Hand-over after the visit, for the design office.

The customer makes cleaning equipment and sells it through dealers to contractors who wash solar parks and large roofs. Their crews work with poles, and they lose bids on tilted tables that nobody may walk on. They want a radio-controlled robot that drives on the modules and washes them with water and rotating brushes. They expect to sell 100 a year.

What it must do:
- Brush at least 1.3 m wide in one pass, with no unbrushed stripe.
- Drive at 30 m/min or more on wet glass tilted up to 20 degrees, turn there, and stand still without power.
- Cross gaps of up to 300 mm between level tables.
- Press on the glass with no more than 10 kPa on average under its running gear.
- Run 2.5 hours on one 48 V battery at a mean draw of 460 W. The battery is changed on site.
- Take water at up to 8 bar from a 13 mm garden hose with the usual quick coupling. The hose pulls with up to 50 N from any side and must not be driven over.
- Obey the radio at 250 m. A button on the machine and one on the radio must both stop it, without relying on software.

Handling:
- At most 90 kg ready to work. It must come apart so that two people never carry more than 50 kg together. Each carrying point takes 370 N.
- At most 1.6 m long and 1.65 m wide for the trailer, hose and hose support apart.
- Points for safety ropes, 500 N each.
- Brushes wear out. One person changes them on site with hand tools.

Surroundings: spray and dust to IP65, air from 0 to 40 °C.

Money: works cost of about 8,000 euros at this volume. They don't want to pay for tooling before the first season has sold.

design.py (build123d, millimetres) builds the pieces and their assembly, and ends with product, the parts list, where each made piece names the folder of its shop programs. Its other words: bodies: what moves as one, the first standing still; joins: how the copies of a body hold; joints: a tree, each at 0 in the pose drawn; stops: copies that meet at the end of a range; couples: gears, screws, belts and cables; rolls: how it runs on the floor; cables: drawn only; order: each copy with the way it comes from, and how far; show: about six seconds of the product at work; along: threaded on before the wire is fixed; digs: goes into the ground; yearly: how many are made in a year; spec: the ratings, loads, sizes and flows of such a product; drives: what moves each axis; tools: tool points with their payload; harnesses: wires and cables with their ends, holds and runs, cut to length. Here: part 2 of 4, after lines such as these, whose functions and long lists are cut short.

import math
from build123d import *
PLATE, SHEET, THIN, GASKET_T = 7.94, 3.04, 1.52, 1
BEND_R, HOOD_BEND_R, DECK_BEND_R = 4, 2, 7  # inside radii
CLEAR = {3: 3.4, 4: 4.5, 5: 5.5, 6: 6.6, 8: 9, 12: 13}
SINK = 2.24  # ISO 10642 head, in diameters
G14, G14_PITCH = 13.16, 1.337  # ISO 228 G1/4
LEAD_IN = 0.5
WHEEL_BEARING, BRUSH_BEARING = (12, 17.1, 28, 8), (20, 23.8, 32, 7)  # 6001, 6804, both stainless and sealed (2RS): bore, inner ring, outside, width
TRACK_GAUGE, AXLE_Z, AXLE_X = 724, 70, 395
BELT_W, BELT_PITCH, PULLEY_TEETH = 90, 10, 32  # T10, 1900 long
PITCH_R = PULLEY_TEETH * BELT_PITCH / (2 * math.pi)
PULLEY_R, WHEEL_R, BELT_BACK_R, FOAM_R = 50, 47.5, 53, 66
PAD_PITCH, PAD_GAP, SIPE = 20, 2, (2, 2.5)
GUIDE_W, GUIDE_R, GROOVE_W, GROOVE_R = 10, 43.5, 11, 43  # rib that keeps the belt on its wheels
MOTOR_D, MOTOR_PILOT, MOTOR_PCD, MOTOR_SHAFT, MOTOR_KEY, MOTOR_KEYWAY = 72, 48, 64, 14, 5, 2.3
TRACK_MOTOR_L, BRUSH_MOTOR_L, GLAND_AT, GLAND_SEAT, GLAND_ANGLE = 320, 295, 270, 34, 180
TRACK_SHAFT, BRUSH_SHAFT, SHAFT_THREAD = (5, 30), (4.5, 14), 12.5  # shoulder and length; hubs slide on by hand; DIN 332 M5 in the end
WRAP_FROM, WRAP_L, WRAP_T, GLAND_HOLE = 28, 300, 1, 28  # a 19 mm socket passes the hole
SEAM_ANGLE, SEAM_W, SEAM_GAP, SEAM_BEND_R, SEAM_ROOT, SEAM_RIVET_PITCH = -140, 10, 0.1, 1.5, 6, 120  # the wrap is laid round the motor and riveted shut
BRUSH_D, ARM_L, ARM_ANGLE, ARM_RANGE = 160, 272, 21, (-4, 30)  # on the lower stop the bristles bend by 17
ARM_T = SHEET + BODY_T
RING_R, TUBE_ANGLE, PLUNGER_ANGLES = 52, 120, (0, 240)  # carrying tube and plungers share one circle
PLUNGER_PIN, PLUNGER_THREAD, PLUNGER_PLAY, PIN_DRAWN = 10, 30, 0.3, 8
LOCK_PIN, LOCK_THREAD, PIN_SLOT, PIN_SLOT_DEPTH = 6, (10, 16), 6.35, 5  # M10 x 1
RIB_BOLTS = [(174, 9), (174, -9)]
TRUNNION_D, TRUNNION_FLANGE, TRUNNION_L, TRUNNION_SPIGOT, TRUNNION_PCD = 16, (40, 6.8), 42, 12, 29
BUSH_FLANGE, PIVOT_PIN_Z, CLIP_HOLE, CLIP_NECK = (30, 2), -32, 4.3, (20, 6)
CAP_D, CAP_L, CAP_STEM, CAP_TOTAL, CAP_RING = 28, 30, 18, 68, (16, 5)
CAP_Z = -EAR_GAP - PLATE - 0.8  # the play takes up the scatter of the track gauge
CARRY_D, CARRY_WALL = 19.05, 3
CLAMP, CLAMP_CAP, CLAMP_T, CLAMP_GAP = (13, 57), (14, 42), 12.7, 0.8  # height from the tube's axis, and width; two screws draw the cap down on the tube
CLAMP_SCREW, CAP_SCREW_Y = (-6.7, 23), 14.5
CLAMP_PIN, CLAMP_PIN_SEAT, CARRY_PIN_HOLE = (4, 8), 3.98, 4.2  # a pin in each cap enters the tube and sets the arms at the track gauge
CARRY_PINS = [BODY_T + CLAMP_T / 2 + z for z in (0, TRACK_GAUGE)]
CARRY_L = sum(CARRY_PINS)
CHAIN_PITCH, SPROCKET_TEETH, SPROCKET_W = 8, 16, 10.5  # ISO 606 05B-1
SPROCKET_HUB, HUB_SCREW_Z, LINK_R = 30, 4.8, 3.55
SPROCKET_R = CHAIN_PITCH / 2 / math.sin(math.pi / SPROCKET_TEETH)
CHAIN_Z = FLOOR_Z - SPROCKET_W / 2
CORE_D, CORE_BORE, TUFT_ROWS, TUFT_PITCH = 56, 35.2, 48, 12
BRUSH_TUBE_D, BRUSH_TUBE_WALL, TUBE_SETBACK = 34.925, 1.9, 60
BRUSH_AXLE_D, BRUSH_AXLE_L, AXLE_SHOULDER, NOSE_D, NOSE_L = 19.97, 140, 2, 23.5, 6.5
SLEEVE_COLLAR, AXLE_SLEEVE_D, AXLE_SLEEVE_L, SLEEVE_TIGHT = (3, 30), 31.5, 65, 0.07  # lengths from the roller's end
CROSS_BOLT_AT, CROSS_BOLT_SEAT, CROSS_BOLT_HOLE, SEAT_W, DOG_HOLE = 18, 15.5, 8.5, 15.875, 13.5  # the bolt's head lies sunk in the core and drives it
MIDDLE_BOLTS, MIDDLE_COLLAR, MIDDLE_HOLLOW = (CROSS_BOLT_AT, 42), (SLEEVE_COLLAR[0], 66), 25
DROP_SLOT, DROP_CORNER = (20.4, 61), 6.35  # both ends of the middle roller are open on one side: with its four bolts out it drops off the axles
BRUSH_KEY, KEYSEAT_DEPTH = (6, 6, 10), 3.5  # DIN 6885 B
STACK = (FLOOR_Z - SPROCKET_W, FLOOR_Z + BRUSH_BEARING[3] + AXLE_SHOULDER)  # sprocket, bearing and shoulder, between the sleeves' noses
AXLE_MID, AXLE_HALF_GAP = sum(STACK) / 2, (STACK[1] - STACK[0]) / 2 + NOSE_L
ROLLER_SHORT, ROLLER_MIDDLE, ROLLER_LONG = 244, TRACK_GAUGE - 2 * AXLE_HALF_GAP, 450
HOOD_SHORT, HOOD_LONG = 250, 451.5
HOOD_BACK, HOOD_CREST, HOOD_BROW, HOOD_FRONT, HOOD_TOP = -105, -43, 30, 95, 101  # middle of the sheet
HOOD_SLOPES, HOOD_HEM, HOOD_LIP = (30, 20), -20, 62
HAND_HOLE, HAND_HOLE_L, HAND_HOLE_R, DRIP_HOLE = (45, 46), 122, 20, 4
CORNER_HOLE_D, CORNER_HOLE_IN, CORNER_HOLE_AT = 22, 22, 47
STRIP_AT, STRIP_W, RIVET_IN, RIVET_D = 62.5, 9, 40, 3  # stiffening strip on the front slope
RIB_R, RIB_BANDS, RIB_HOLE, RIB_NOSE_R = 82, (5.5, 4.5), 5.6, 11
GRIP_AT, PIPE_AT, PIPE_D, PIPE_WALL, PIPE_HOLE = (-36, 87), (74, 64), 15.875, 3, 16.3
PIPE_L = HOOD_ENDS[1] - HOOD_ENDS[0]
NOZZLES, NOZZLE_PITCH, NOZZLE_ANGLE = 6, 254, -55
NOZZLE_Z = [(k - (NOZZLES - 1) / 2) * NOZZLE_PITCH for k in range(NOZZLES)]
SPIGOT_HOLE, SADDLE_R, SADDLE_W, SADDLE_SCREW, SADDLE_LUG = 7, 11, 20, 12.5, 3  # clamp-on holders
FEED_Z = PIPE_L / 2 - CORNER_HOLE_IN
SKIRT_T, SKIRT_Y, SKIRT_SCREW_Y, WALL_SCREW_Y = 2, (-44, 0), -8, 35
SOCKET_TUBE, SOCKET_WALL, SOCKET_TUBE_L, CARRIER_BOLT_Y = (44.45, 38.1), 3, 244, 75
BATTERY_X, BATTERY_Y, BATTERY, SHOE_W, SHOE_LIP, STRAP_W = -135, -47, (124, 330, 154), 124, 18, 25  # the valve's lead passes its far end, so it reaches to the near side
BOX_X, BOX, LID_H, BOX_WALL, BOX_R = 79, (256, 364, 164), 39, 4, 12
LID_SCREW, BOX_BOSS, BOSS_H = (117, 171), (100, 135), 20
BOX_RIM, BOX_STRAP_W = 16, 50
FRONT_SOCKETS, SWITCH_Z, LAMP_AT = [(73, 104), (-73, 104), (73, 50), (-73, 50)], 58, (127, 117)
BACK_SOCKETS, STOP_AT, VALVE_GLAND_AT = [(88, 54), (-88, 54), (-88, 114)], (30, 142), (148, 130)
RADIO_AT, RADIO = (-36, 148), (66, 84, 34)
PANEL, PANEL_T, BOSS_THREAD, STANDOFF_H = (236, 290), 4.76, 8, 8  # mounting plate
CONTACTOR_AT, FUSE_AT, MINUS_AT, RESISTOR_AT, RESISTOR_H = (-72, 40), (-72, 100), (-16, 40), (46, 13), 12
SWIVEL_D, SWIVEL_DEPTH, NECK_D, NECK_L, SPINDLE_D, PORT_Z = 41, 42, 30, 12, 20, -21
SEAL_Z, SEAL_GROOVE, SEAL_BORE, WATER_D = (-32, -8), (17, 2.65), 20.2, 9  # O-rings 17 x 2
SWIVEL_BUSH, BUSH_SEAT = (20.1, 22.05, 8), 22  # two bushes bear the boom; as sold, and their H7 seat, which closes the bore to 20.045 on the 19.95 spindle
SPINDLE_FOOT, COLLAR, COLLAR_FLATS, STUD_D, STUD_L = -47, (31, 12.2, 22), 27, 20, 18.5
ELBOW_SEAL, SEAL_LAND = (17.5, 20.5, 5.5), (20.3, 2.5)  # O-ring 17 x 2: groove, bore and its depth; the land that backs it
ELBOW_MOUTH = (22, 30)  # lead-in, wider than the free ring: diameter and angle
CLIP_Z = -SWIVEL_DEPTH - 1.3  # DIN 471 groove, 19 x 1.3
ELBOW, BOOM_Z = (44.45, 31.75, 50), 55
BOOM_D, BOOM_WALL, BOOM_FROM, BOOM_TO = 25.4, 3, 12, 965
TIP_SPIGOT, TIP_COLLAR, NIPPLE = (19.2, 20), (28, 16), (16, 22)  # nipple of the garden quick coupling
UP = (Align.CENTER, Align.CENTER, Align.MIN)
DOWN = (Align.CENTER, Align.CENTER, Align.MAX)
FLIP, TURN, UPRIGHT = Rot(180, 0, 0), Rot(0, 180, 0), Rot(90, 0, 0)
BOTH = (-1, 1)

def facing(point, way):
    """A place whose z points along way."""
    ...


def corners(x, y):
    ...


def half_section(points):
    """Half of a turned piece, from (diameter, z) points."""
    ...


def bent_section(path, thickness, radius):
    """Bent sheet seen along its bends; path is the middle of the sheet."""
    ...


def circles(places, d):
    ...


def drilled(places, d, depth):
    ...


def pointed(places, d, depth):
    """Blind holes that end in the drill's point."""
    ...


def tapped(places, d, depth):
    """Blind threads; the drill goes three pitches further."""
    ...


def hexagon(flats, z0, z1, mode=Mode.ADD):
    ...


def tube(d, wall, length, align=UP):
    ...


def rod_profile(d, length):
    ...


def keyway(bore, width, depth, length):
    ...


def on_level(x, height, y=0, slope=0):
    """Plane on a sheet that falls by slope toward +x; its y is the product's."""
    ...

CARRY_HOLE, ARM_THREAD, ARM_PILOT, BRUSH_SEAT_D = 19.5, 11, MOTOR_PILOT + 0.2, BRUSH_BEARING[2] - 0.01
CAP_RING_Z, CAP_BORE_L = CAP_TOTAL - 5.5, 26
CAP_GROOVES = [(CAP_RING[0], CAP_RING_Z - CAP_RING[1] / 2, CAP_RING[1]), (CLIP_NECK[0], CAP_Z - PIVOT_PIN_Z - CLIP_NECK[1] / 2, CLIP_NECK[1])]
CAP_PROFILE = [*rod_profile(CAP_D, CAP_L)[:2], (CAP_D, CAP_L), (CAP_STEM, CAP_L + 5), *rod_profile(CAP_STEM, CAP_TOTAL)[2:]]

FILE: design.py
def make_pivot_cap():
    with BuildPart() as cap:
        revolve(half_section([(0, CAP_BORE_L), (TRUNNION_D, CAP_BORE_L), (TRUNNION_D, LEAD_IN), (TRUNNION_D + 2 * LEAD_IN, 0), *CAP_PROFILE, (0, CAP_TOTAL)]))
        for cut in CAP_GROOVES:
            groove(*cut)
        drilled([facing((CAP_D, 0, CAP_Z - PIVOT_PIN_Z), (1, 0, 0))], CLIP_HOLE, 2 * CAP_D)
    return cap.part


def groove(d, z, width):
    revolve(half_section([(d, z), (3 * d, z), (3 * d, z + width), (d, z + width)]), mode=Mode.SUBTRACT)


CAP_SCREWS = [facing((CLAMP_CAP[0], s * CAP_SCREW_Y, CLAMP_T / 2), (1, 0, 0)) for s in BOTH]
CAP_PIN = facing((CLAMP_CAP[0], 0, CLAMP_T / 2), (1, 0, 0))


def clamp_half(side, high, width):
    with BuildSketch() as outline:
        with Locations((side * (high + CLAMP_GAP / 2) / 2, 0)):
            Rectangle(high - CLAMP_GAP / 2, width)
        fillet(outline.vertices().group_by(Axis.X)[side > 0], 1.5)
        circles([(0, 0)], CARRY_D)
    return outline.sketch


def make_tube_clamp():
    with BuildPart() as clamp:
        extrude(clamp_half(-1, *CLAMP), CLAMP_T)
        drilled([(CLAMP_SCREW[0], s * CLAMP_SCREW[1], CLAMP_T) for s in BOTH], CLEAR[5], CLAMP_T)
        drilled(CAP_SCREWS, 5, CLAMP_CAP[0] + CLAMP[0])
    return clamp.part


def make_clamp_cap():
    with BuildPart() as cap:
        extrude(clamp_half(1, *CLAMP_CAP), CLAMP_T)
        drilled(CAP_SCREWS, CLEAR[5], CLAMP_CAP[0])
        drilled([CAP_PIN], CLAMP_PIN_SEAT, CLAMP_CAP[0])
    return cap.part


def make_carrying_tube():
    with BuildPart() as part:
        tube(CARRY_D, CARRY_WALL, CARRY_L)
        cross_holes(CARRY_PINS, CARRY_PIN_HOLE, walls=1)
    return part.part


def wrap_way():
    """Where the wrap begins, with its seam along +x, and then (straight, inside radius, turn) all the way round."""
    large, small, root = MOTOR_D / 2, CARRY_HOLE / 2, math.radians(SEAM_ROOT)
    flank = math.degrees(math.acos((large - small) / RING_R))
    centres = large + WRAP_T + SEAM_BEND_R
    flat = (centres * math.sin(root) - SEAM_GAP / 2 - WRAP_T - SEAM_BEND_R) / math.cos(root)
    side = RING_R * math.sin(math.radians(flank))
    return ((centres * math.cos(root) + flat * math.sin(root) + SEAM_W, (SEAM_GAP + WRAP_T) / 2),
            [(SEAM_W, SEAM_BEND_R, SEAM_ROOT - 90), (flat, large, -SEAM_ANGLE - flank - SEAM_ROOT), (side, small, 2 * flank),
             (side, large, 360 + SEAM_ANGLE - flank - SEAM_ROOT), (flat, SEAM_BEND_R, SEAM_ROOT - 90)])


WRAP_START, WRAP_BENDS = wrap_way()
SEAM_T, WRAP_GLAND_ANGLE = 2 * WRAP_T + SEAM_GAP, GLAND_ANGLE - TUBE_ANGLE - SEAM_ANGLE
SEAM_RIVETS = [facing((WRAP_START[0] - SEAM_W / 2, SEAM_T / 2, WRAP_L / 2 + k * SEAM_RIVET_PITCH), (0, 1, 0)) for k in (-1, 0, 1)]


def make_motor_wrap():
    """Blue sheet round the brush motor and the carrying tube."""
    with BuildPart() as wrap:
        with BuildSketch():
            with BuildLine():
                at, heading = Vector(WRAP_START), Vector(-1, 0)
                for straight, radius, turn in WRAP_BENDS:
                    bend = JernArc(Line(at, at + heading * straight) @ 1, heading, radius + WRAP_T / 2, turn)
                    at, heading = bend @ 1, bend % 1
                Line(at, at + heading * SEAM_W)
            trace(line_width=WRAP_T)
        extrude(amount=WRAP_L, dir=(0, 0, 1))
        drilled([Rot(0, 0, WRAP_GLAND_ANGLE) * facing((MOTOR_D, 0, GLAND_AT - WRAP_FROM), (1, 0, 0))], GLAND_HOLE, MOTOR_D)
        drilled(SEAM_RIVETS, RIVET_D + 0.1, SEAM_T)
    return wrap.part


AXLE_LAND, BEARING_STOP = STACK[1] - AXLE_MID, STACK[1] - AXLE_SHOULDER - AXLE_MID
AXLE_RODS = [(d, z - BRUSH_AXLE_L / 2) for d, z in rod_profile(BRUSH_AXLE_D, BRUSH_AXLE_L)]
BRUSH_AXLE_PROFILE = [*AXLE_RODS[:2], (BRUSH_AXLE_D, -AXLE_LAND - LEAD_IN), (20.01, -AXLE_LAND), (20.01, BEARING_STOP),  # k6 under sprocket and bearing
                      (NOSE_D, BEARING_STOP), (NOSE_D, AXLE_LAND), (BRUSH_AXLE_D, AXLE_LAND), *AXLE_RODS[2:]]


def cross_holes(heights, d, walls=2):
    drilled([facing((0, BRUSH_D, z), (0, 1, 0)) for z in heights], d, walls * BRUSH_D)


def make_brush_axle():
    with BuildPart() as axle:
        revolve(half_section([(0, -BRUSH_AXLE_L / 2), *BRUSH_AXLE_PROFILE, (0, BRUSH_AXLE_L / 2)]))
        with BuildSketch(Plane.YZ.offset(BRUSH_BEARING[0] / 2 - KEYSEAT_DEPTH)):
            with Locations((0, CHAIN_Z - AXLE_MID)):
                SlotCenterToCenter(BRUSH_KEY[2], BRUSH_KEY[1], rotation=90)
        extrude(amount=BRUSH_KEY[0], mode=Mode.SUBTRACT)
        cross_holes([s * (AXLE_HALF_GAP + z) for s in BOTH for z in MIDDLE_BOLTS], 8)
    return axle.part


AXLE_SLEEVE_PROFILE = [(NOSE_D, -NOSE_L), (NOSE_D, SLEEVE_COLLAR[0]), *[(BRUSH_TUBE_D, z) for z in SLEEVE_COLLAR], (AXLE_SLEEVE_D, SLEEVE_COLLAR[1]),
                       *rod_profile(AXLE_SLEEVE_D, AXLE_SLEEVE_L)[2:]]
TUBE_SEAT = (AXLE_SLEEVE_D - SLEEVE_TIGHT, AXLE_SLEEVE_L - SLEEVE_COLLAR[1] + 2)


def bolt_seats(heights, hole):
    with Locations(*[(0, CROSS_BOLT_SEAT, z) for z in heights]):
        Box(BRUSH_TUBE_D, BRUSH_TUBE_D, SEAT_W, align=(Align.CENTER, Align.MIN, Align.CENTER), mode=Mode.SUBTRACT)
    cross_holes(heights, hole, walls=1)  # the bolts draw the axle hard against this wall


def make_axle_sleeve():
    d = BRUSH_BEARING[0]
    with BuildPart() as sleeve:
        revolve(half_section([(d, LEAD_IN - NOSE_L), (d + 2 * LEAD_IN, -NOSE_L), *AXLE_SLEEVE_PROFILE, (d, AXLE_SLEEVE_L)]))
        bolt_seats([CROSS_BOLT_AT], CROSS_BOLT_HOLE)
    return sleeve.part


MIDDLE_SLEEVE_L = MIDDLE_COLLAR[1] + AXLE_SLEEVE_L - SLEEVE_COLLAR[1]
MIDDLE_SLEEVE_PROFILE = [*[(BRUSH_TUBE_D, z) for z in MIDDLE_COLLAR], (AXLE_SLEEVE_D, MIDDLE_COLLAR[1]), *rod_profile(AXLE_SLEEVE_D, MIDDLE_SLEEVE_L)[2:]]


def drop_slots(*ends):
    with BuildSketch(Plane.XZ) as slots:
        with Locations(*[(0, z) for z in ends]):
            RectangleRounded(DROP_SLOT[0], 2 * DROP_SLOT[1], DROP_CORNER)
    extrude(slots.sketch, BRUSH_D, dir=(0, -1, 0), mode=Mode.SUBTRACT)


def make_middle_sleeve():
    with BuildPart() as sleeve:
        revolve(half_section([(0, MIDDLE_COLLAR[0]), *MIDDLE_SLEEVE_PROFILE, (0, MIDDLE_SLEEVE_L)]))
        drilled([FLIP], BRUSH_BEARING[0], DROP_SLOT[1])
        drilled([(0, 0, MIDDLE_SLEEVE_L)], MIDDLE_HOLLOW, MIDDLE_SLEEVE_L - MIDDLE_COLLAR[1])  # the wall between keeps the water out of the tube
        drop_slots(0)
        bolt_seats(MIDDLE_BOLTS, CLEAR[8])
    return sleeve.part


def roller_bolts(length):
    return [*MIDDLE_BOLTS, *[length - z for z in MIDDLE_BOLTS]] if length == ROLLER_MIDDLE else [CROSS_BOLT_AT]


def brush_tube(roller):
    length = roller - (2 * MIDDLE_COLLAR[1] if roller == ROLLER_MIDDLE else SLEEVE_COLLAR[1] + TUBE_SETBACK)
    with BuildPart() as part:
        tube(BRUSH_TUBE_D, BRUSH_TUBE_WALL, length)
        with Locations(*[FLIP, Pos(0, 0, length)][:1 + (roller == ROLLER_MIDDLE)]):
            drilled([(0, 0)], *TUBE_SEAT)
            Cone(TUBE_SEAT[0] / 2, TUBE_SEAT[0] / 2 + LEAD_IN, LEAD_IN, align=DOWN, mode=Mode.SUBTRACT)
    return part.part


def make_short_brush_tube():
    return brush_tube(ROLLER_SHORT)


def make_middle_brush_tube():
    return brush_tube(ROLLER_MIDDLE)


def make_long_brush_tube():
    return brush_tube(ROLLER_LONG)


def hood_path(inward=0):
    """Back wall, back slope, top, front slope and lip, so far inside the middle of the sheet."""
    back, front = (math.radians(a) for a in HOOD_SLOPES)
    x0, x3, top = HOOD_BACK + inward, HOOD_FRONT - inward, HOOD_TOP - inward
    x1, x2 = HOOD_CREST + inward * math.tan(back / 2), HOOD_BROW - inward * math.tan(front / 2)
    return [(x0, HOOD_HEM), (x0, top - (x1 - x0) * math.tan(back)), (x1, top), (x2, top), (x3, top - (x3 - x2) * math.tan(front)), (x3, HOOD_LIP)]


BACK_SLOPE, FRONT_SLOPE = on_level(HOOD_CREST, HOOD_TOP, slope=-HOOD_SLOPES[0]), on_level(HOOD_BROW, HOOD_TOP, slope=HOOD_SLOPES[1])
HOOD_SCREWS = [plane.location * Pos(along, 0, THIN / 2) for plane, along in ((BACK_SLOPE, -21), (BACK_SLOPE, -42), (FRONT_SLOPE, 40))]
HOOD_SCREWS.append(facing((HOOD_BACK - THIN / 2, WALL_SCREW_Y, 0), (-1, 0, 0)))
STRIP_PLACE = FRONT_SLOPE.location * Pos(STRIP_AT, 0, THIN / 2)
SKIRT_SCREW = facing((HOOD_BACK - THIN / 2, SKIRT_SCREW_Y, 0), (-1, 0, 0))
RIB_HOLES = [tuple(Vector(x - ARM_L, y).rotate(Axis.Z, -ARM_ANGLE))[:2] for x, y in RIB_BOLTS]
RIB_SET_SCREWS = [facing((*GRIP_AT, 0), (0, 1, 0)), facing((*PIPE_AT, 0), (1, 0, 0))]


def skirt_holes(length):
    return [(PLATE - length) / 2, 0, (length - PLATE) / 2]


def rivets(length):
    return [(0, s * (length / 2 - RIVET_IN)) for s in (-1, 0, 1)]


def hood(length):
    with BuildPart() as part:
        extrude(bent_section(hood_path(), THIN, HOOD_BEND_R), length / 2, both=True)
        for plane, width, side in zip((BACK_SLOPE, on_level(HOOD_CREST, HOOD_TOP)), HAND_HOLE, BOTH):
            with BuildSketch(plane):  # the hand hole runs through the crest
                RectangleRounded(2 * width, HAND_HOLE_L, HAND_HOLE_R)
                with Locations((side * (width + 2 * DRIP_HOLE), 0)):
                    Circle(DRIP_HOLE / 2)
            extrude(amount=2 * THIN, both=True, mode=Mode.SUBTRACT)
        drilled([FRONT_SLOPE.location * Pos(CORNER_HOLE_AT, s * (length / 2 - CORNER_HOLE_IN), THIN) for s in BOTH], CORNER_HOLE_D, 2 * THIN)
        drilled([Pos(0, 0, s * (length - PLATE) / 2) * at for s in BOTH for at in HOOD_SCREWS], CLEAR[4], THIN)
        drilled([Pos(0, 0, z) * SKIRT_SCREW for z in skirt_holes(length)], CLEAR[4], THIN)
        drilled([STRIP_PLACE * Pos(*at) for at in rivets(length)], RIVET_D + 0.1, THIN)
    return part.part


def make_short_hood():
    return hood(HOOD_SHORT)


def make_long_hood():
    return hood(HOOD_LONG)


def edge_strip(length):
    with BuildPart() as part:
        with BuildSketch():
            Rectangle(STRIP_W, length)
            circles(rivets(length), RIVET_D + 0.1)
        extrude(amount=THIN)
    return part.part


def make_short_strip():
    return edge_strip(HOOD_SHORT)


def make_long_strip():
    return edge_strip(HOOD_LONG)


def skirt(length):
    with BuildPart() as part:
        with BuildSketch():
            with Locations((0, sum(SKIRT_Y) / 2)):
                Rectangle(length, SKIRT_Y[1] - SKIRT_Y[0])
            circles([(x, SKIRT_SCREW_Y) for x in skirt_holes(length)], 4.2)
        extrude(amount=SKIRT_T)
    return part.part


def make_short_skirt():
    return skirt(HOOD_SHORT)


def make_long_skirt():
    return skirt(HOOD_LONG)


def rib_outline():
    rim, band = hood_path(THIN / 2), hood_path(THIN / 2 + RIB_BANDS[0])
    with BuildSketch() as spans:
        with Locations(Pos(HOOD_CREST, HOOD_TOP) * Rot(0, 0, HOOD_SLOPES[0]) * Pos(-31.5, 0)):
            Rectangle(34, 70)
        with Locations((18, HOOD_TOP)):
            Rectangle(80, 80)
    with BuildSketch() as slots:
        Polygon(*reversed(band), align=None)
        Circle(RIB_R + RIB_BANDS[1], mode=Mode.SUBTRACT)
        add(spans.sketch, mode=Mode.INTERSECT)
        fillet(slots.vertices(), 2)
    with BuildSketch() as outline:
        Polygon((-92, HOOD_HEM), (-88, 12), (-66, 44), (60, 50), (rim[-1][0], 50), *reversed(rim[:-1]), align=None)
        nose = (rim[-1][0], 50, 0)
        fillet([v for v in outline.vertices().sort_by_distance(nose)[1:] if v.center().length > RIB_R], HOOD_BEND_R + 1)
        fillet(outline.vertices().sort_by_distance(nose)[0], RIB_NOSE_R)
        Circle(RIB_R, mode=Mode.SUBTRACT)
        add(slots.sketch, mode=Mode.SUBTRACT)
        circles([GRIP_AT, PIPE_AT], PIPE_HOLE)
        circles(RIB_HOLES, RIB_HOLE)
    return outline.sketch


def make_hood_rib():
    with BuildPart() as rib:
        extrude(rib_outline(), PLATE / 2, both=True)
        drilled(HOOD_SCREWS[:2], 4, THIN + RIB_BANDS[0] + 1)
        tapped(HOOD_SCREWS[2:], 4, THIN + 8)
        drilled([SKIRT_SCREW], 4, 20)
    return rib.part


def make_end_rib():
    with BuildPart() as rib:
        add(make_hood_rib())
        drilled([at * FLIP for at in RIB_SET_SCREWS], 4, 25)
    return rib.part


def make_grip_tube():
    with BuildPart() as part:
        tube(PIPE_D, PIPE_WALL, PIPE_L, Align.CENTER)
        chamfer(part.edges().filter_by(GeomType.CIRCLE).group_by(SortBy.RADIUS)[-1], LEAD_IN)
    return part.part


NOZZLE_PLACES = [Rot(0, 0, NOZZLE_ANGLE) * Pos(PIPE_D / 2, 0, z) * Rot(0, 90, 0) for z in NOZZLE_Z]
PIPE_ENDS = [turn * Pos(0, 0, PIPE_L / 2) for turn in (Pos(), FLIP)]
PIPE_THREAD = (9, 14)  # M12 x 1.5: depth of the thread and of the drill


def feed_place(end):
    return Plane((0, PIPE_D / 2, end * FEED_Z), x_dir=(0, 0, 1), z_dir=(0, 1, 0)).location


def spray_pipe(end):
    with BuildPart() as pipe:
        add(make_grip_tube())
        drilled([*NOZZLE_PLACES, feed_place(end)], SPIGOT_HOLE, PIPE_D / 2)
        drilled(PIPE_ENDS, 12, PIPE_THREAD[0])
        drilled(PIPE_ENDS, 10.5, PIPE_THREAD[1])
    return pipe.part


def make_front_spray_pipe():
    return spray_pipe(-1)


def make_rear_spray_pipe():
    return spray_pipe(1)  # both pipes are fed on the robot's far side


# ---- Boom
SWIVEL_PROFILE = [(SWIVEL_D - 1, -SWIVEL_DEPTH), (SWIVEL_D, LEAD_IN - SWIVEL_DEPTH), (SWIVEL_D, 0), (NECK_D, 0), (NECK_D, NECK_L - 1), (NECK_D - 2, NECK_L)]
SEAL_FREE, SEAL_RAMP = SEAL_BORE + 1.2, 2  # the O-rings meet no edge: ramps of 17 degrees lead them into the bore, and past the port
UPPER_SEAT, LOWER_SEAT = ([(BUSH_SEAT + 2 * LEAD_IN, z), (BUSH_SEAT, z + s * LEAD_IN), (BUSH_SEAT, z + s * SWIVEL_BUSH[2]), (d, z + s * SWIVEL_BUSH[2])]
                          for z, s, d in ((NECK_L, -1, SEAL_FREE), (-SWIVEL_DEPTH, 1, SEAL_BORE)))
SEAL_MOUTH = (SEAL_BORE, UPPER_SEAT[-1][1] - SEAL_RAMP)
PORT_RELIEF = [(SEAL_BORE, PORT_Z + 7 + SEAL_RAMP), (SEAL_FREE, PORT_Z + 7), (SEAL_FREE, PORT_Z - 7), (SEAL_BORE, PORT_Z - 7 - SEAL_RAMP)]
SWIVEL_BORE = [*UPPER_SEAT, SEAL_MOUTH, *PORT_RELIEF, *reversed(LOWER_SEAT)]
LAND_END = COLLAR[2] + SEAL_LAND[1]
SPINDLE_PROFILE = [(SPINDLE_D - 1.05, SPINDLE_FOOT), (SPINDLE_D - 0.05, SPINDLE_FOOT + LEAD_IN), (SPINDLE_D - 0.05, COLLAR[1]), COLLAR[:2], COLLAR[::2],
                   (SEAL_LAND[0], COLLAR[2]), (SEAL_LAND[0], LAND_END), (STUD_D, LAND_END + SEAL_GROOVE[1]), (STUD_D, COLLAR[2] + STUD_L - 1), (STUD_D - 2, COLLAR[2] + STUD_L)]
SPINDLE_GROOVES = [(19, CLIP_Z, 1.3), *[(SEAL_GROOVE[0], z - SEAL_GROOVE[1] / 2, SEAL_GROOVE[1]) for z in SEAL_Z], (16, PORT_Z - 6, 12)]
WATER_DEPTH, PORT_D = COLLAR[2] + STUD_L - PORT_Z + 4, 7
NECK_RELIEF, STUD_RELIEF = (NECK_D - 2.2, 0, 2.65), (ELBOW_SEAL[0], LAND_END, SEAL_GROOVE[1])


def make_swivel_body():
    with BuildPart() as body:
        revolve(half_section(SWIVEL_PROFILE + SWIVEL_BORE))
        groove(*NECK_RELIEF)
        drilled([facing((0, SWIVEL_D / 2, PORT_Z), (0, 1, 0))], G14, SWIVEL_D / 2)  # G1/4
    return body.part


def make_swivel_spindle():
    top = COLLAR[2] + STUD_L
    with BuildPart() as spindle:
        revolve(half_section([(0, SPINDLE_FOOT), *SPINDLE_PROFILE, (0, top)]))
        for cut in (*SPINDLE_GROOVES, STUD_RELIEF):
            groove(*cut)
        drilled([(0, 0, top)], WATER_D, WATER_DEPTH)
        cross_holes([PORT_Z], PORT_D)
        with Locations(*[(0, s * COLLAR_FLATS, COLLAR[1]) for s in BOTH]):
            Box(COLLAR[0], COLLAR_FLATS, COLLAR[0], mode=Mode.SUBTRACT)  # a spanner holds it here while the boom is screwed on
    return spindle.part


ELBOW_DRILL, ELBOW_SOCKET = (STUD_D - 1.5, BOOM_Z - COLLAR[2] + 6), BOOM_D + 0.1


def make_boom_elbow():
    face = ELBOW[0] - ELBOW[1] / 2
    with BuildPart() as elbow:
        with Locations((face - ELBOW[0] / 2, 0)):
            Box(*ELBOW, align=UP)
        drilled([FLIP], STUD_D, STUD_L + 3)  # M20 x 1.5
        drilled([FLIP], *ELBOW_SEAL[1:])
        Cone(ELBOW_MOUTH[0] / 2, 0, ELBOW_MOUTH[0] / 2 / math.tan(math.radians(ELBOW_MOUTH[1])), align=UP, mode=Mode.SUBTRACT)
        pointed([FLIP], *ELBOW_DRILL)  # the drills' points open the water way
        pointed([facing((face, 0, BOOM_Z - COLLAR[2]), (1, 0, 0))], ELBOW_SOCKET, face - BOOM_FROM)
    return elbow.part


def make_boom():
    with BuildPart() as boom:
        tube(BOOM_D, BOOM_WALL, BOOM_TO - BOOM_FROM)
    return boom.part


TIP_END = TIP_COLLAR[1] + NIPPLE[1]
TIP_PROFILE = [(TIP_SPIGOT[0] - 1, -TIP_SPIGOT[1]), (TIP_SPIGOT[0], LEAD_IN - TIP_SPIGOT[1]), (TIP_SPIGOT[0], 0), (TIP_COLLAR[0], 0), TIP_COLLAR,
               (NIPPLE[0], TIP_COLLAR[1]), (NIPPLE[0], TIP_END - 1), (NIPPLE[0] - 2, TIP_END)]
TIP_GROOVES = [(13, TIP_COLLAR[1] + 4, 4), (13, TIP_END - 6, SEAL_GROOVE[1])]  # for the coupling's claws, and for the O-ring


def make_boom_tip():
    with BuildPart() as tip:
        revolve(half_section([(WATER_D, -TIP_SPIGOT[1]), *TIP_PROFILE, (WATER_D, TIP_END)]))
        for cut in TIP_GROOVES:
            groove(*cut)
    return tip.part


# ---- Standard parts
def shank(d, length):
    return [(0, -length), (0.8 * d, -length), (d, 0.1 * d - length)]


def make_cap_screw(d, length):
    head, key = {4: (7, 3), 5: (8.5, 4), 6: (10, 5), 8: (13, 6)}[d]
    with BuildPart() as screw:
        revolve(half_section([*shank(d, length), (d, 0), (head, 0), (head, 0.9 * d), (0.9 * head, d), (0, d)]))
        hexagon(key, 0.45 * d, d, Mode.SUBTRACT)
    return screw.part


def make_button_screw(d, length):
    head, high, key = {3: (5.7, 1.65, 2), 4: (7.6, 2.2, 2.5), 5: (9.5, 2.75, 3), 6: (10.5, 3.3, 4)}[d]
    with BuildPart() as screw:
        revolve(half_section([*shank(d, length), (d, 0), (head, 0), (head, 0.15 * high), (0.85 * head, 0.55 * high), (0.5 * head, high), (0, high)]))
        hexagon(key, 0.4 * high, high, Mode.SUBTRACT)
    return screw.part


def make_sunk_screw(d, length):
    with BuildPart() as screw:
        revolve(half_section([*shank(d, length), (d, (1 - SINK) * d / 2), (SINK * d, 0), (0, 0)]))
        hexagon({3: 2, 5: 3, 6: 4}[d], -0.44 * d, 0, Mode.SUBTRACT)
    return screw.part


def make_hex_bolt(d, length, flats, high):
    with BuildPart() as bolt:
        hexagon(flats, 0, high)
        revolve(half_section([(0, 0), (flats + 2 * high, 0), (flats, high), (0, high)]), mode=Mode.INTERSECT)
        revolve(half_section([*shank(d, length), (d, 0), (0, 0)]))
    return bolt.part


def make_flange_bolt(length):
    """DIN 6921 M6."""
    with BuildPart() as bolt:
        hexagon(10, 0, 6.6)
        revolve(half_section([*shank(6, length), (6, 0), (14.2, 0), (14.2, 1.1), (9, 2.2), (0, 2.2)]))
    return bolt.part


def make_set_screw(d, length):
    with BuildPart() as screw:
        revolve(half_section([*shank(d, length), (d, 0), (0, 0)]))
        hexagon(d / 2, -0.4 * length, 0, Mode.SUBTRACT)
    return screw.part


def make_tapping_screw():
    with BuildPart() as screw:
        revolve(half_section([(0, -9.5), (0.6, -9.5), (2.9, -7.2), (2.9, 0), (5.5, 0), (5.5, 1.4), (3.6, 2.4), (0, 2.4)]))
        with Locations((0, 0, 2.4)), PolarLocations(0, 2, angular_range=180):
            Box(3, 0.7, 2.6, mode=Mode.SUBTRACT)
    return screw.part


def make_nut(d, flats, high, collar=0):
    with BuildPart() as nut:
        hexagon(flats, 0, high)
        Cylinder(0.47 * flats, high + collar, align=UP)
        Hole(d / 2)
    return nut.part


def make_ring(bore, outside, width):
    with BuildPart() as ring:
        tube(outside, (outside - bore) / 2, width)
    return ring.part


def make_inner_ring(bearing):
    return make_ring(bearing[0], bearing[1], bearing[3])


def make_outer_ring(bearing):
    return make_ring(bearing[1] + 0.1, bearing[2], bearing[3])


def make_o_ring(bore, cord):
    with BuildPart() as ring:
        Torus((bore + cord) / 2, cord / 2)
    return ring.part


def make_circlip():
    with BuildPart() as clip:
        with BuildSketch():
            Circle(11.8)
            with Locations((0, 11)):
                RectangleRounded(11.6, 5, 1.5)
                Rectangle(3.6, 8, mode=Mode.SUBTRACT)
            circles([(0, 0)], 19)
            circles([(s * 3.8, 11.2) for s in BOTH], 2)
        extrude(amount=1.2)
    return clip.part


def make_key():
    with BuildPart() as key:
        Box(*BRUSH_KEY)
    return key.part


def make_standoff(d, flats, high):
    with BuildPart() as standoff:
        hexagon(flats, 0, high)
        Cylinder(d / 2, 2 * d, align=DOWN)
        drilled([(0, 0, high)], d, 2 * d)
    return standoff.part


EYE_BOLT_D = 8  # thread, major diameter
EYE_BOLT_PITCH = 1.25  # thread pitch
EYE_BOLT_L = 13  # thread length below the collar
EYE_BOLT_COLLAR = 20  # collar diameter
EYE_BOLT_E = 6  # collar height
EYE_BOLT_OUTER = 36  # ring, outer diameter
EYE_BOLT_INNER = 20  # ring, inner diameter
EYE_BOLT_H = 36  # from the seat to the ring's top


def make_eye_bolt_bolt():
    wire = (EYE_BOLT_OUTER - EYE_BOLT_INNER) / 2
    middle = EYE_BOLT_H - EYE_BOLT_OUTER / 2
    with BuildPart() as bolt:
        Cylinder(EYE_BOLT_D / 2, EYE_BOLT_L, align=(Align.CENTER, Align.CENTER, Align.MAX))
        chamfer(bolt.faces().sort_by(Axis.Z)[0].edges(), EYE_BOLT_PITCH * 0.6)
        # the collar rises as a cone into the ring
        Cylinder(EYE_BOLT_COLLAR / 2, 0.45 * EYE_BOLT_E, align=(Align.CENTER, Align.CENTER, Align.MIN))
        with Locations((0, 0, 0.45 * EYE_BOLT_E)):
            Cone(0.49 * EYE_BOLT_COLLAR, 0.28 * wire, 0.55 * EYE_BOLT_E, align=(Align.CENTER, Align.CENTER, Align.MIN))
        with Locations(Location((0, 0, middle), (90, 0, 0))):
            Torus(EYE_BOLT_OUTER / 2 - wire / 2, wire / 2)
    return bolt.part


LOCK_NUT_D = 16  # thread diameter, major
LOCK_NUT_AF = 19  # width across flats
LOCK_NUT_H = 2.8  # height


def make_lock_nut_nut():
    with BuildPart() as nut:
        with BuildSketch():
            RegularPolygon(LOCK_NUT_AF / 2, 6, major_radius=False)
        extrude(amount=LOCK_NUT_H)
        with Locations((0, 0, LOCK_NUT_H / 2)):
            Cone(0.48 * LOCK_NUT_AF + 1.73 * LOCK_NUT_H, 0.48 * LOCK_NUT_AF, LOCK_NUT_H, mode=Mode.INTERSECT)  # the corners' bevel, 30 degrees
            Cylinder(LOCK_NUT_D / 2, LOCK_NUT_H, mode=Mode.SUBTRACT)  # thread, at its major diameter
    return nut.part


R_CLIP_D = 4  # wire diameter
R_CLIP_L = 78  # length overall
R_CLIP_PIN = 20  # diameter of the pin that the drawn clip sits on


def make_r_clip_clip():
    grip = (R_CLIP_PIN + R_CLIP_D) / 2 + 0.05  # the wire's middle, round the pin
    loop, bend = 2.4 * R_CLIP_D, 2 * R_CLIP_D
    # the bends before and behind the pin have their centres at (-x, y) and (x, y); the loop's is at (back, loop)
    y = 3.2 * R_CLIP_D
    x = math.sqrt((grip + bend) ** 2 - y ** 2)
    back = -x - math.sqrt((bend + loop) ** 2 - (y - loop) ** 2)
    f, g = loop / (loop + bend), grip / (grip + bend)
    tip = R_CLIP_L + back - loop - R_CLIP_D / 2
    with BuildPart() as clip:
        with BuildLine() as wire:
            Line((tip, 0), (back, 0))
            a = TangentArc((back, 0), (back + f * (-x - back), loop + f * (y - loop)), tangent=(-1, 0))
            b = TangentArc(a @ 1, (-g * x, g * y), tangent=a % 1)
            c = TangentArc(b @ 1, (g * x, g * y), tangent=b % 1)
            TangentArc(c @ 1, (x + 0.77 * bend, y - 0.64 * bend), tangent=c % 1)  # the lip
        with BuildSketch(Plane((tip, 0, 0), z_dir=(-1, 0, 0))):
            Circle(R_CLIP_D / 2)
        sweep(path=wire.line)
        chamfer(clip.faces().filter_by(Plane.YZ).sort_by(Axis.X)[-1].edges(), 0.2 * R_CLIP_D)
    return clip.part


def make_dowel(d, length):
    with BuildPart() as dowel:
        Cylinder(d / 2, length, align=UP)
        chamfer(dowel.edges().filter_by(GeomType.CIRCLE), d / 10)
    return dowel.part


def make_rivet(grip):
    with BuildPart() as rivet:
        head = [(d * RIVET_D, z * RIVET_D) for d, z in ((1, 0), (1.75, 0), (1.4, 0.3), (0.8, 0.52), (0, 0.6))]
        revolve(half_section(head + [(d, -grip - z) for d, z in reversed(head)]))
    return rivet.part


def make_v_ring():
    """It is stretched on to a sleeve's nose, against the collar; its lip presses on the arm's cover."""
    with BuildPart() as ring:
        revolve(half_section([(NOSE_D + 2 * r, -z) for r, z in ((-0.3, 0), (3, 0), (4, 3.7), (1.5, 3.7), (4.4, 5.8), (4.4, 6.4), (3.4, 6.4), (-0.3, 4.7))]))
    return ring.part


def make_lock_body():
    d, length = LOCK_THREAD
    with BuildPart() as body:
        hexagon(12, 0, 5)
        revolve(half_section([*shank(d, length), (d, 20), (0, 20)]))
        Hole(LOCK_PIN / 2)
    return body.part


def make_lock_pin():
    d = LOCK_PIN - 0.05
    with BuildPart() as pin:
        revolve(half_section([*shank(d, LOCK_THREAD[1] + PIN_DRAWN), (d, 20), (10, 20), (10, 22), (0, 22)]))
        with Locations((0, 0, 22)):
            Box(3.5, 6, 8, align=UP)
        with Locations(Pos(0, 0, 39) * UPRIGHT):
            Torus(11.75, 0.9)
    return pin.part


def make_plunger():
    with BuildPart() as body:
        hexagon(24, 0, 14)
        revolve(half_section([*shank(16, PLUNGER_THREAD), (16, 0), (0, 0)]))
        Hole(PLUNGER_PIN / 2)
    return body.part


def make_plunger_pin():
    d = PLUNGER_PIN - 0.05
    with BuildPart() as pin:
        revolve(half_section([*shank(d, PLUNGER_THREAD + PIN_DRAWN), (d, 14), (0, 14)]))
    return pin.part


def make_plunger_knob():
    with BuildPart() as knob:
        revolve(half_section([(0, 14), (25, 14), (25, 19), (20, 22), (18, 33), (15, 35), (0, 35)]))
    return knob.part


def make_gland(cable):
    with BuildPart() as gland:
        hexagon(19, 0, 3.5)
        revolve(half_section([(0, -8), (16, -8), (16, 0), (15.2, 3.5), (15.2, 5.5), (21.2, 5.5), (21.2, 19), (15.2, 25), (0, 25)]))
        Hole(cable / 2)
    return gland.part


# ---- Bought drive parts
MOTOR_PORT = facing((-GLAND_SEAT, 0, -GLAND_AT), (-1, 0, 0))

def make_gear_motor(length, screws):
    """The flange lies on z = 0, the shaft points to +z and the cable leaves toward -x."""
    d = MOTOR_D - 0.2
    with BuildPart() as motor:
        revolve(half_section([(0, -length), (d - 20, -length), (d - 20, 3 - length), (d - 4, 3 - length), (d, 5 - length), (d, 0),
                              (MOTOR_PILOT, 0), (MOTOR_PILOT, 3.5), (MOTOR_PILOT - 1, 4), (0, 4)]))
        for z in (-14, -82, -100, -250):  # joints of bearing cover, ring gear, motor and terminal cap
            groove(d - 1, z, 1)
        drilled(screws, 5, 12)
        drilled([(0, 0, 4)], 17.1, 24)
        drilled([MOTOR_PORT * FLIP], GLAND_HOLE, 3)
        drilled([MOTOR_PORT], 16, 10)
    return motor.part


def make_motor_shaft(shoulder, length):
    """Output shaft with its DIN 6885 key and its tapped end."""
    d, end = MOTOR_SHAFT - 0.02, shoulder + length
    with BuildPart() as shaft:
        revolve(half_section([(0, -20), (17, -20), (17, shoulder), (d, shoulder), *rod_profile(d, end)[2:], (0, end)]))
        with BuildSketch(Plane.YZ):
            with Locations((0, shoulder + length / 2)):
                SlotOverall(length - 1.5, MOTOR_KEY, rotation=90)
        extrude(amount=MOTOR_SHAFT / 2 + 2)
        drilled([(0, 0, end)], 5, SHAFT_THREAD)
    return shaft.part


def on_loop(s, r, half, pitch_r):
    """The point at radius r that lies s along a belt round wheels at x = -half and half, clockwise from the top of the second."""
    bow = math.pi * pitch_r
    lap, s = divmod(s, bow + 2 * half)
    x, y = (half + r * math.sin(s / pitch_r), r * math.cos(s / pitch_r)) if s < bow else (half - (s - bow), -r)
    return (-x, -y) if lap % 2 else (x, y)


def belt_pattern(pitch, shape):
    count = (4 * AXLE_X + PULLEY_TEETH * BELT_PITCH) // pitch
    return [[on_loop(k * pitch + s, r, AXLE_X, PITCH_R) for s, r in shape] for k in range(count)]


def make_track_belt():
    """T10 belt with a grooved back of foam."""
    pad = PAD_PITCH - PAD_GAP
    back = belt_pattern(PAD_PITCH, [(0, BELT_BACK_R), (0, FOAM_R), (pad / 2, FOAM_R), (pad, FOAM_R), (pad, BELT_BACK_R)])
    teeth = belt_pattern(BELT_PITCH, [(-2.65, PULLEY_R + 0.06), (-1.75, WHEEL_R + 0.04), (1.75, WHEEL_R + 0.04), (2.65, PULLEY_R + 0.06)])
    outside, inside = (Wire.make_polygon([p for row in rows for p in row]) for rows in (back, teeth))
    with BuildPart() as belt:
        extrude(Face(outside, [inside]).moved(Pos(0, 0, -BELT_W / 2)), BELT_W, dir=(0, 0, 1))
    return belt.part


def make_belt_guide():
    with BuildPart() as guide:
        with BuildSketch():
            SlotCenterToCenter(2 * AXLE_X, 2 * (WHEEL_R + 0.04))
            SlotCenterToCenter(2 * AXLE_X, 2 * GUIDE_R, mode=Mode.SUBTRACT)
        extrude(amount=GUIDE_W / 2, both=True)
    return guide.part


def make_track_tread():
    """The rubber faces of the belt's pads, each with a sipe across its middle."""
    pad = PAD_PITCH - PAD_GAP
    sipe = [((pad + SIPE[0]) / 2, AXLE_Z), (pad / 2, AXLE_Z - SIPE[1]), ((pad - SIPE[0]) / 2, AXLE_Z)]
    pads = belt_pattern(PAD_PITCH, [(0, FOAM_R), (pad / 2, FOAM_R), (pad, FOAM_R), (pad, AXLE_Z), *sipe, (0, AXLE_Z)])
    with BuildPart() as tread:
        extrude([Face(Wire.make_polygon([(x, y, -BELT_W / 2) for x, y in pad])) for pad in pads], BELT_W, dir=(0, 0, 1))
    return tread.part


def make_sprocket(bore, key, key_depth):
    with BuildPart() as sprocket:
        with BuildSketch():
            Circle(SPROCKET_R + 1.6)
            with PolarLocations(SPROCKET_R, SPROCKET_TEETH):
                Circle(2.56, mode=Mode.SUBTRACT)
                Polygon((-1, -2.3), (2, -3.7), (2, 3.7), (-1, 2.3), align=None, mode=Mode.SUBTRACT)
        extrude(amount=1.4, both=True)
        Cylinder(SPROCKET_HUB / 2, SPROCKET_W - 1)
        Cylinder(NOSE_D / 2, SPROCKET_W)
        Hole(bore / 2)
        keyway(bore, key, key_depth, SPROCKET_W)
    return sprocket.part


HUB_SCREW = facing((SPROCKET_HUB / 2, 0, HUB_SCREW_Z), (1, 0, 0))
HUB_THREAD = (SPROCKET_HUB - MOTOR_SHAFT) / 2 - MOTOR_KEYWAY


def make_motor_sprocket():
    """Its hub reaches to the shaft's shoulder; a set screw bears on the key."""
    hub = ARM_T - CHAIN_Z - BRUSH_SHAFT[0]
    with BuildPart() as sprocket:
        add(make_sprocket(MOTOR_SHAFT, MOTOR_KEY, MOTOR_KEYWAY))
        tube(SPROCKET_HUB, (SPROCKET_HUB - MOTOR_SHAFT) / 2, hub)
        keyway(MOTOR_SHAFT, MOTOR_KEY, MOTOR_KEYWAY, 2 * hub)
        drilled([HUB_SCREW], 4, HUB_THREAD + 1)
    return sprocket.part


def make_chain():
    pitch_r = SPROCKET_TEETH * CHAIN_PITCH / (2 * math.pi)
    pins = [on_loop(s, SPROCKET_R, ARM_L / 2, pitch_r) for s in range(0, 2 * ARM_L + SPROCKET_TEETH * CHAIN_PITCH, CHAIN_PITCH)]
    with BuildPart() as chain:
        with BuildSketch(Plane.XY.offset(1.5), Plane.XY.offset(-3.5)):
            SlotCenterToCenter(ARM_L, 2 * SPROCKET_R + 5.4)
            SlotCenterToCenter(ARM_L, 2 * SPROCKET_R - 5.4, mode=Mode.SUBTRACT)
            with Locations(*pins):
                Circle(LINK_R)
        extrude(amount=2)
        with Locations(*pins):
            Cylinder(2.5, 3)
    return chain.part


def make_roller_core(length):
    with BuildPart() as core:
        tube(CORE_D, (CORE_D - CORE_BORE) / 2, length)
        chamfer(core.edges().filter_by(GeomType.CIRCLE), 1)
        cross_holes(roller_bolts(length), DOG_HOLE, walls=1)
        if length == ROLLER_MIDDLE:
            drop_slots(0, length)
    return core.part


def make_bristles(length):
    count = round(length / TUFT_PITCH)
    pitch = (length - 2) / count
    flank = [(CORE_D + 2, 1), (BRUSH_D - 24, 1.8), (BRUSH_D, pitch / 2 - 0.3)]
    rings = [(d, 1 + (k + 0.5) * pitch + s * half) for k in range(count) for s in BOTH for d, half in flank[::-s]]
    with BuildPart() as bristles:
        revolve(half_section([(CORE_D, rings[0][1]), *rings, (CORE_D, rings[-1][1])]))
        with BuildSketch(Plane.XY.offset(1), Plane.XY.offset(length - 1 - pitch)):
            with PolarLocations(0, TUFT_ROWS):
                Polygon((CORE_D / 2 + 4, 0), (BRUSH_D / 2 + 1, -0.4), (BRUSH_D / 2 + 1, 0.4), align=None)
        extrude(amount=pitch, mode=Mode.SUBTRACT)
        cross_holes(roller_bolts(length), 15, walls=1)  # a tuft is left out over each cross bolt
        if length == ROLLER_MIDDLE:
            drop_slots(0, length)
    return bristles.part


# ---- Bought parts of the carrier
def make_bridge_handle():
    with BuildPart() as handle:
        with BuildSketch(Plane.YZ) as side:
            Trapezoid(2 * CARRIER_BOLT_Y + 26, 50, 82, align=(Align.CENTER, Align.MIN))
            Trapezoid(2 * CARRIER_BOLT_Y - 26, 36, 82, align=(Align.CENTER, Align.MIN), mode=Mode.SUBTRACT)
            fillet(side.vertices().filter_by_position(Axis.Y, 1, 51), 16)
        extrude(amount=11, both=True)
        drilled([(0, s * CARRIER_BOLT_Y, 50) for s in BOTH], CLEAR[8], 50)
        drilled([(0, s * CARRIER_BOLT_Y, 50) for s in BOTH], 14, 42)
    return handle.part


POLE_COVER_AT, POLE_COVER, PACK_PLUG_L, PACK_PLUG_NOSE, LOOP_AT, LOOP = (44, -29), (26, 30, 24), 34, (16, 9, 12), (0, -150), (104, 20, 32)
PACK_SOCKET = Pos(*POLE_COVER_AT, BATTERY[2] + POLE_COVER[2] / 2) * Rot(0, 0, -90) * UPRIGHT * Pos(0, 0, POLE_COVER[0] / 2)
LEAD_D, LEAD_HOLES = 6, [(-3.5, 0), (3.5, 0)]  # both plugs of the battery lead have a seal with a hole for each cable


def make_battery():
    with BuildPart() as battery:
        Box(*BATTERY, align=UP)
        fillet(battery.edges(), 5)
        with BuildSketch(Plane.XY.offset(BATTERY[2] - 24)):  # seam of the lid
            Rectangle(BATTERY[0] + 2, BATTERY[1] + 2)
            RectangleRounded(BATTERY[0] - 2, BATTERY[1] - 2, 4, mode=Mode.SUBTRACT)
        extrude(amount=1.5, mode=Mode.SUBTRACT)
        drilled([facing((48, -BATTERY[1] / 2, z), (0, -1, 0)) for z in (88, 101, 114)], 6, 1)  # charge lamps
        with BuildSketch(Plane.XY.offset(BATTERY[2])):  # sealed cover with the fuse and the socket, by which the pack is charged too
            with Locations(POLE_COVER_AT):
                RectangleRounded(*POLE_COVER[:2], 5)
        extrude(amount=POLE_COVER[2])
        with Locations(PACK_SOCKET):
            Box(*PACK_PLUG_NOSE, align=DOWN, mode=Mode.SUBTRACT)
        with BuildSketch(Plane.XZ.offset(-LOOP_AT[1])), Locations((LOOP_AT[0], BATTERY[2])):  # loop by which the pack is lifted and drawn out
            SlotOverall(LOOP[0], 2 * LOOP[2])
            SlotOverall(LOOP[0] - 8, 2 * LOOP[2] - 8, mode=Mode.SUBTRACT)
        extrude(amount=LOOP[1] / 2, both=True)
    return battery.part


def make_pack_plug():
    with BuildPart() as plug:
        revolve(half_section([(0, 0), (22, 0), (22, 12), (19, 14), (19, PACK_PLUG_L - 2), (16, PACK_PLUG_L), (0, PACK_PLUG_L)]))
        Box(*PACK_PLUG_NOSE, align=DOWN)
        drilled([(x, y, PACK_PLUG_L) for x, y in LEAD_HOLES], LEAD_D, 8)
    return plug.part


def strap_loop(span, high, width):
    """Webbing round a load of that span and height, and round the tray's floor under it."""
    with BuildSketch(Plane.XZ) as loop:
        with Locations((0, (high - SHEET) / 2)):
            RectangleRounded(span + 3, high + SHEET + 3, 1.5)
            Rectangle(span, high + SHEET, mode=Mode.SUBTRACT)
    extrude(loop.sketch, width / 2, both=True)


def make_battery_strap():
    with BuildPart() as strap:
        strap_loop(SHOE_W, BATTERY[2] + SHEET, STRAP_W)
        with Locations((-SHOE_W / 2 - 5, 0, 96)):
            Box(8, STRAP_W + 6, 36)  # cam buckle
    return strap.part


def make_box_strap():
    high = BOX[2] + GASKET_T + LID_H
    with BuildPart() as strap:
        strap_loop(BOX[0], high, BOX_STRAP_W)
        with Locations((0, 0, high)):
            Box(BOX[0] - 60, BOX_STRAP_W, 4, align=UP)  # its ends overlap
    return strap.part


def on_wall(side, along, z):
    """A place on the outside of the control box, z out of the wall and y up; side 0 is the near wall, then anticlockwise."""
    return Rot(0, 0, 90 * side) * Pos(along * (1 if side < 2 else -1), -BOX[1 - side % 2] / 2, z) * UPRIGHT


SOCKET_PLACES = [on_wall(0, *p) for p in FRONT_SOCKETS] + [on_wall(2, *p) for p in BACK_SOCKETS]
SWITCH_PLACE, LAMP_PLACE, STOP_PLACE = on_wall(0, 0, SWITCH_Z), on_wall(1, *LAMP_AT), on_wall(2, *STOP_AT)
RADIO_PLACE, VALVE_GLAND_PLACE = on_wall(2, *RADIO_AT), on_wall(3, *VALVE_GLAND_AT)
SOCKET_SCREWS, SWITCH_SCREWS, RADIO_SCREWS, RADIO_PORT = [(0, 15), (0, -15)], corners(34, 27), [(-24, -18), (24, -18)], (0, -24)


def make_control_box():
    width, length, high = BOX
    with BuildPart() as box:
        with BuildSketch():
            RectangleRounded(width, length, BOX_R)
        extrude(amount=high)
        with BuildSketch(Plane.XY.offset(high - BOX_RIM)):  # a groove sets off the rim
            Rectangle(width + 2, length + 2)
            RectangleRounded(width - 1.6, length - 1.6, BOX_R - 0.8, mode=Mode.SUBTRACT)
            with Locations((0, length / 2)):
                Rectangle(width - 4 * BOX_R, BOX_WALL, mode=Mode.SUBTRACT)  # flat under the seals of radio and stop button
        extrude(amount=-2, mode=Mode.SUBTRACT)
        with BuildSketch(Plane.XY.offset(BOX_WALL)):
            add(box_room())
        extrude(amount=high, mode=Mode.SUBTRACT)
        with Locations(*corners(*BOX_BOSS)):
            Cylinder(7, BOSS_H, align=UP)
        drilled([Pos(x, y, z) * turn for x, y in corners(*BOX_BOSS) for z, turn in ((0, FLIP), (BOSS_H, Pos()))], 5, BOSS_THREAD)
        drilled([(x, y, high) for x, y in corners(*LID_SCREW)], 5, 14)
        with Locations(*SOCKET_PLACES):
            Box(22, 22, 3 * BOX_WALL, mode=Mode.SUBTRACT)  # size 3A cut-out
            drilled(SOCKET_SCREWS, CLEAR[3], BOX_WALL)
        with Locations(SWITCH_PLACE):
            drilled([(0, 0)], 53, BOX_WALL)
            drilled(SWITCH_SCREWS, CLEAR[3], BOX_WALL)
        with Locations(RADIO_PLACE):
            drilled([RADIO_PORT], 22, BOX_WALL)
            drilled(RADIO_SCREWS, CLEAR[4], BOX_WALL)
        drilled([LAMP_PLACE, STOP_PLACE], 22.3, BOX_WALL)
        drilled([VALVE_GLAND_PLACE], 16.2, BOX_WALL)
    return box.part


def box_room():
    with BuildSketch() as room:
        Rectangle(BOX[0] - 2 * BOX_WALL, BOX[1] - 2 * BOX_WALL)
        with Locations(*corners(BOX[0] / 2, BOX[1] / 2)):
            RectangleRounded(42, 42, 9, mode=Mode.SUBTRACT)  # the lid's screws lie outside the seal
    return room.sketch


def make_box_gasket():
    """Foam of 1.5, drawn as squeezed."""
    with BuildPart() as gasket:
        with BuildSketch():
            RectangleRounded(*BOX[:2], BOX_R)
            add(box_room(), mode=Mode.SUBTRACT)
            circles(corners(*LID_SCREW), CLEAR[5])
        extrude(amount=GASKET_T)
    return gasket.part


def make_box_lid():
    with BuildPart() as lid:
        with BuildSketch():
            RectangleRounded(*BOX[:2], BOX_R)
        extrude(amount=LID_H)
        fillet(lid.edges().group_by(Axis.Z)[-1], 4)
        with BuildSketch(Plane.YZ) as side:  # both ends roll over
            Rectangle(BOX[1] + 0.2, 2 * LID_H + 0.2)
            fillet(side.vertices(), 26)
        extrude(amount=BOX[0], both=True, mode=Mode.INTERSECT)
        extrude(box_room(), 18, mode=Mode.SUBTRACT)
        with Locations((0, 0, 18)):
            Box(BOX[0] - 2 * BOX_WALL - 2, BOX[1] - 48, LID_H - BOX_WALL - 18, align=UP, mode=Mode.SUBTRACT)
        drilled([(x, y, LID_H) for x, y in corners(*LID_SCREW)], CLEAR[5], LID_H)
        drilled([(x, y, LID_H) for x, y in corners(*LID_SCREW)], 13, LID_H - 14)
    return lid.part


SOCKET_FLANGE, SWITCH_FLANGE, RADIO_FLANGE = (28, 40, 6), (82, 68, 7), (*RADIO[:2], 8)


def flange_gasket(flange, opening, screws, d):
    """Rubber of 1.2, drawn as squeezed."""
    with BuildPart() as gasket:
        with BuildSketch():
            RectangleRounded(*flange)
            add(opening, mode=Mode.SUBTRACT)
            circles(screws, d)
        extrude(amount=GASKET_T)
    return gasket.part


def make_socket_gasket():
    return flange_gasket(SOCKET_FLANGE, Face.make_rect(21, 21), SOCKET_SCREWS, 3.2)


def make_switch_gasket():
    return flange_gasket(SWITCH_FLANGE, Face(Wire.make_circle(26)), SWITCH_SCREWS, 3.2)


def make_radio_gasket():
    return flange_gasket(RADIO_FLANGE, Face(Wire.make_circle(10.5, Plane(RADIO_PORT))), RADIO_SCREWS, 4)


def make_socket():
    with BuildPart() as socket:
        with BuildSketch():
            RectangleRounded(*SOCKET_FLANGE)
            circles(SOCKET_SCREWS, 3.2)
        extrude(amount=4)
        with BuildSketch():
            RectangleRounded(26, 23, 3)
        extrude(amount=24)
        add(make_socket_gasket(), mode=Mode.SUBTRACT)
        Box(21, 21, 12, align=DOWN)  # insert with its screw terminals
        with Locations((0, 0, 15)):
            Cylinder(3, 33, rotation=(0, 90, 0))
        with Locations(*[(s * 15, 0, 23) for s in BOTH]):
            Box(2, 10, 24)  # locking lever
    return socket.part


PLUG_GLAND = facing((42, 0, 29), (1, 0, 0))


def make_plug():
    """Angled hood; the cable leaves toward +x."""
    with BuildPart() as plug:
        Box(28, 27, 44, align=UP)
        chamfer(plug.edges().filter_by(Axis.Y).group_by(Axis.Z)[-1].sort_by(Axis.X)[0], 13)
        fillet(plug.edges(), 2.5)
        with Locations(Pos(0, 0, 29) * Rot(0, 90, 0)):
            Cylinder(11.5, 24, align=UP)
            Cylinder(9.5, 38, align=UP)
            Cylinder(7, 42, align=UP)
    return plug.part


def make_battery_plug():
    with BuildPart() as plug:
        add(make_plug())
        drilled([PLUG_GLAND * Pos(*at) for at in LEAD_HOLES], LEAD_D, 8)
    return plug.part


def make_socket_cap():
    with BuildPart() as cap:
        Box(28, 27, 14, align=UP)
        fillet(cap.edges(), 2.5)
        Cylinder(4, 17, align=UP)
    return cap.part


SWITCH_STUDS = [(-14, 0), (14, 0)]


def make_main_switch():
    with BuildPart() as switch:
        with BuildSketch():
            RectangleRounded(*SWITCH_FLANGE)
        extrude(amount=22)
        with BuildSketch(Plane.XY.offset(22)):  # ribs stiffen the collar
            with Locations(*corners(SWITCH_FLANGE[0] / 2, 5.5), *corners(SWITCH_FLANGE[0] / 2, 16.5)):
                Rectangle(30, 8)
            with Locations(*corners(22, 27.5)):
                Rectangle(10, 8)
        extrude(amount=-16, mode=Mode.SUBTRACT)
        Cylinder(31, 24, align=UP)
        drilled([(0, 0, 24)], 52, 10)
        Box(34, 30, 20, align=UP)  # knob
        Box(10, 44, 27, align=UP)
        drilled([(x, y, 22) for x, y in SWITCH_SCREWS], 3.2, 22)
        drilled([(x, y, 22) for x, y in SWITCH_SCREWS], 9, 18)
        add(make_switch_gasket(), mode=Mode.SUBTRACT)
        Cylinder(26, 20, align=DOWN)
        with Locations(*SWITCH_STUDS):
            Cylinder(6, 23, align=DOWN)
            Cylinder(3, 34, align=DOWN)
    return switch.part


def make_lamp():
    with BuildPart() as lamp:
        revolve(half_section([(0, -42), (20, -42), (20, -27), (22, -27), (22, 0), (29, 0), (29, 7), (25, 11), (14, 12), (0, 12)]))
    return lamp.part


def make_stop_button():
    with BuildPart() as button:
        revolve(half_section([(0, -47), (21, -47), (21, -13), (22, -13), (22, 0), (29.5, 0), (29.5, 11), (20, 11), (20, 20), (40, 24), (40, 34), (30, 39), (0, 39)]))
    return button.part


def make_radio():
    with BuildPart() as radio:
        with BuildSketch():
            RectangleRounded(*RADIO_FLANGE)
        extrude(amount=RADIO[2])
        fillet(radio.edges().group_by(Axis.Z)[-1], 5)
        drilled([Pos(*p) * FLIP for p in RADIO_SCREWS], 4, 9)
        add(make_radio_gasket(), mode=Mode.SUBTRACT)
        with Locations(RADIO_PORT):
            Cylinder(10.5, 6, align=DOWN)
    return radio.part


def stud_base(length, width, screws, studs, high):
    Box(length, width, 4, align=UP)
    drilled([(s * screws, 0, 4) for s in BOTH], CLEAR[4], 4)
    with Locations(*[(x, 0) for x in studs]):
        Cylinder(5.5, high, align=UP)
        Cylinder(2.5, high + 11, align=UP)


def make_contactor():
    with BuildPart() as contactor:
        Cylinder(20, 48, align=UP)
        stud_base(68, 24, 28, (-11, 11), 51)
    return contactor.part


def make_fuse_holder():
    with BuildPart() as holder:
        Box(54, 22, 14, align=UP)
        Box(14, 12, 22, align=UP)  # the fuse
        stud_base(80, 22, 34, (-15, 15), 17)
    return holder.part


def make_minus_post():
    with BuildPart() as post:
        Cylinder(10, 26, align=UP)
        stud_base(52, 22, 20, (0,), 29)
    return post.part


def make_braking_resistor():
    with BuildPart() as resistor:
        Box(38, 25, 4, align=UP)
        Box(20, 25, RESISTOR_H, align=UP)
        drilled([(s * 15, 0, 4) for s in BOTH], CLEAR[4], 4)
    return resistor.part


# ---- Bought water parts
def saddle_half(lug, knuckles):
    """Half of a hinged clamp round a pipe that lies along x."""
    with BuildPart() as half:
        Cylinder(SADDLE_R, SADDLE_W, rotation=(0, 90, 0))
        split(bisect_by=Plane.XY)
        Box(SADDLE_W / 2, SADDLE_SCREW + 4, lug, align=(Align.CENTER, Align.MIN, Align.MIN))
        with Locations(Pos(0, -SADDLE_R - 1) * Rot(0, 90, 0)):
            Cylinder(2.5, SADDLE_W, mode=Mode.SUBTRACT)
            with Locations(*[(0, 0, k * SADDLE_W / 3) for k in knuckles]):
                Cylinder(2.5, SADDLE_W / 3)
        Cylinder(PIPE_D / 2, SADDLE_W, rotation=(0, 90, 0), mode=Mode.SUBTRACT)
    return half.part


def make_saddle_strap():
    with BuildPart() as strap:
        add(saddle_half(SADDLE_LUG, BOTH))
        Box(SADDLE_W, 2 * SADDLE_R, 0.8, align=(Align.CENTER, Align.MIN, Align.CENTER), mode=Mode.SUBTRACT)  # the slit that the screw draws shut
        drilled([(0, SADDLE_SCREW, SADDLE_R)], 3.2, SADDLE_R)
        drilled([(0, SADDLE_SCREW, SADDLE_R)], 6.5, SADDLE_R - SADDLE_LUG)
    return strap.part
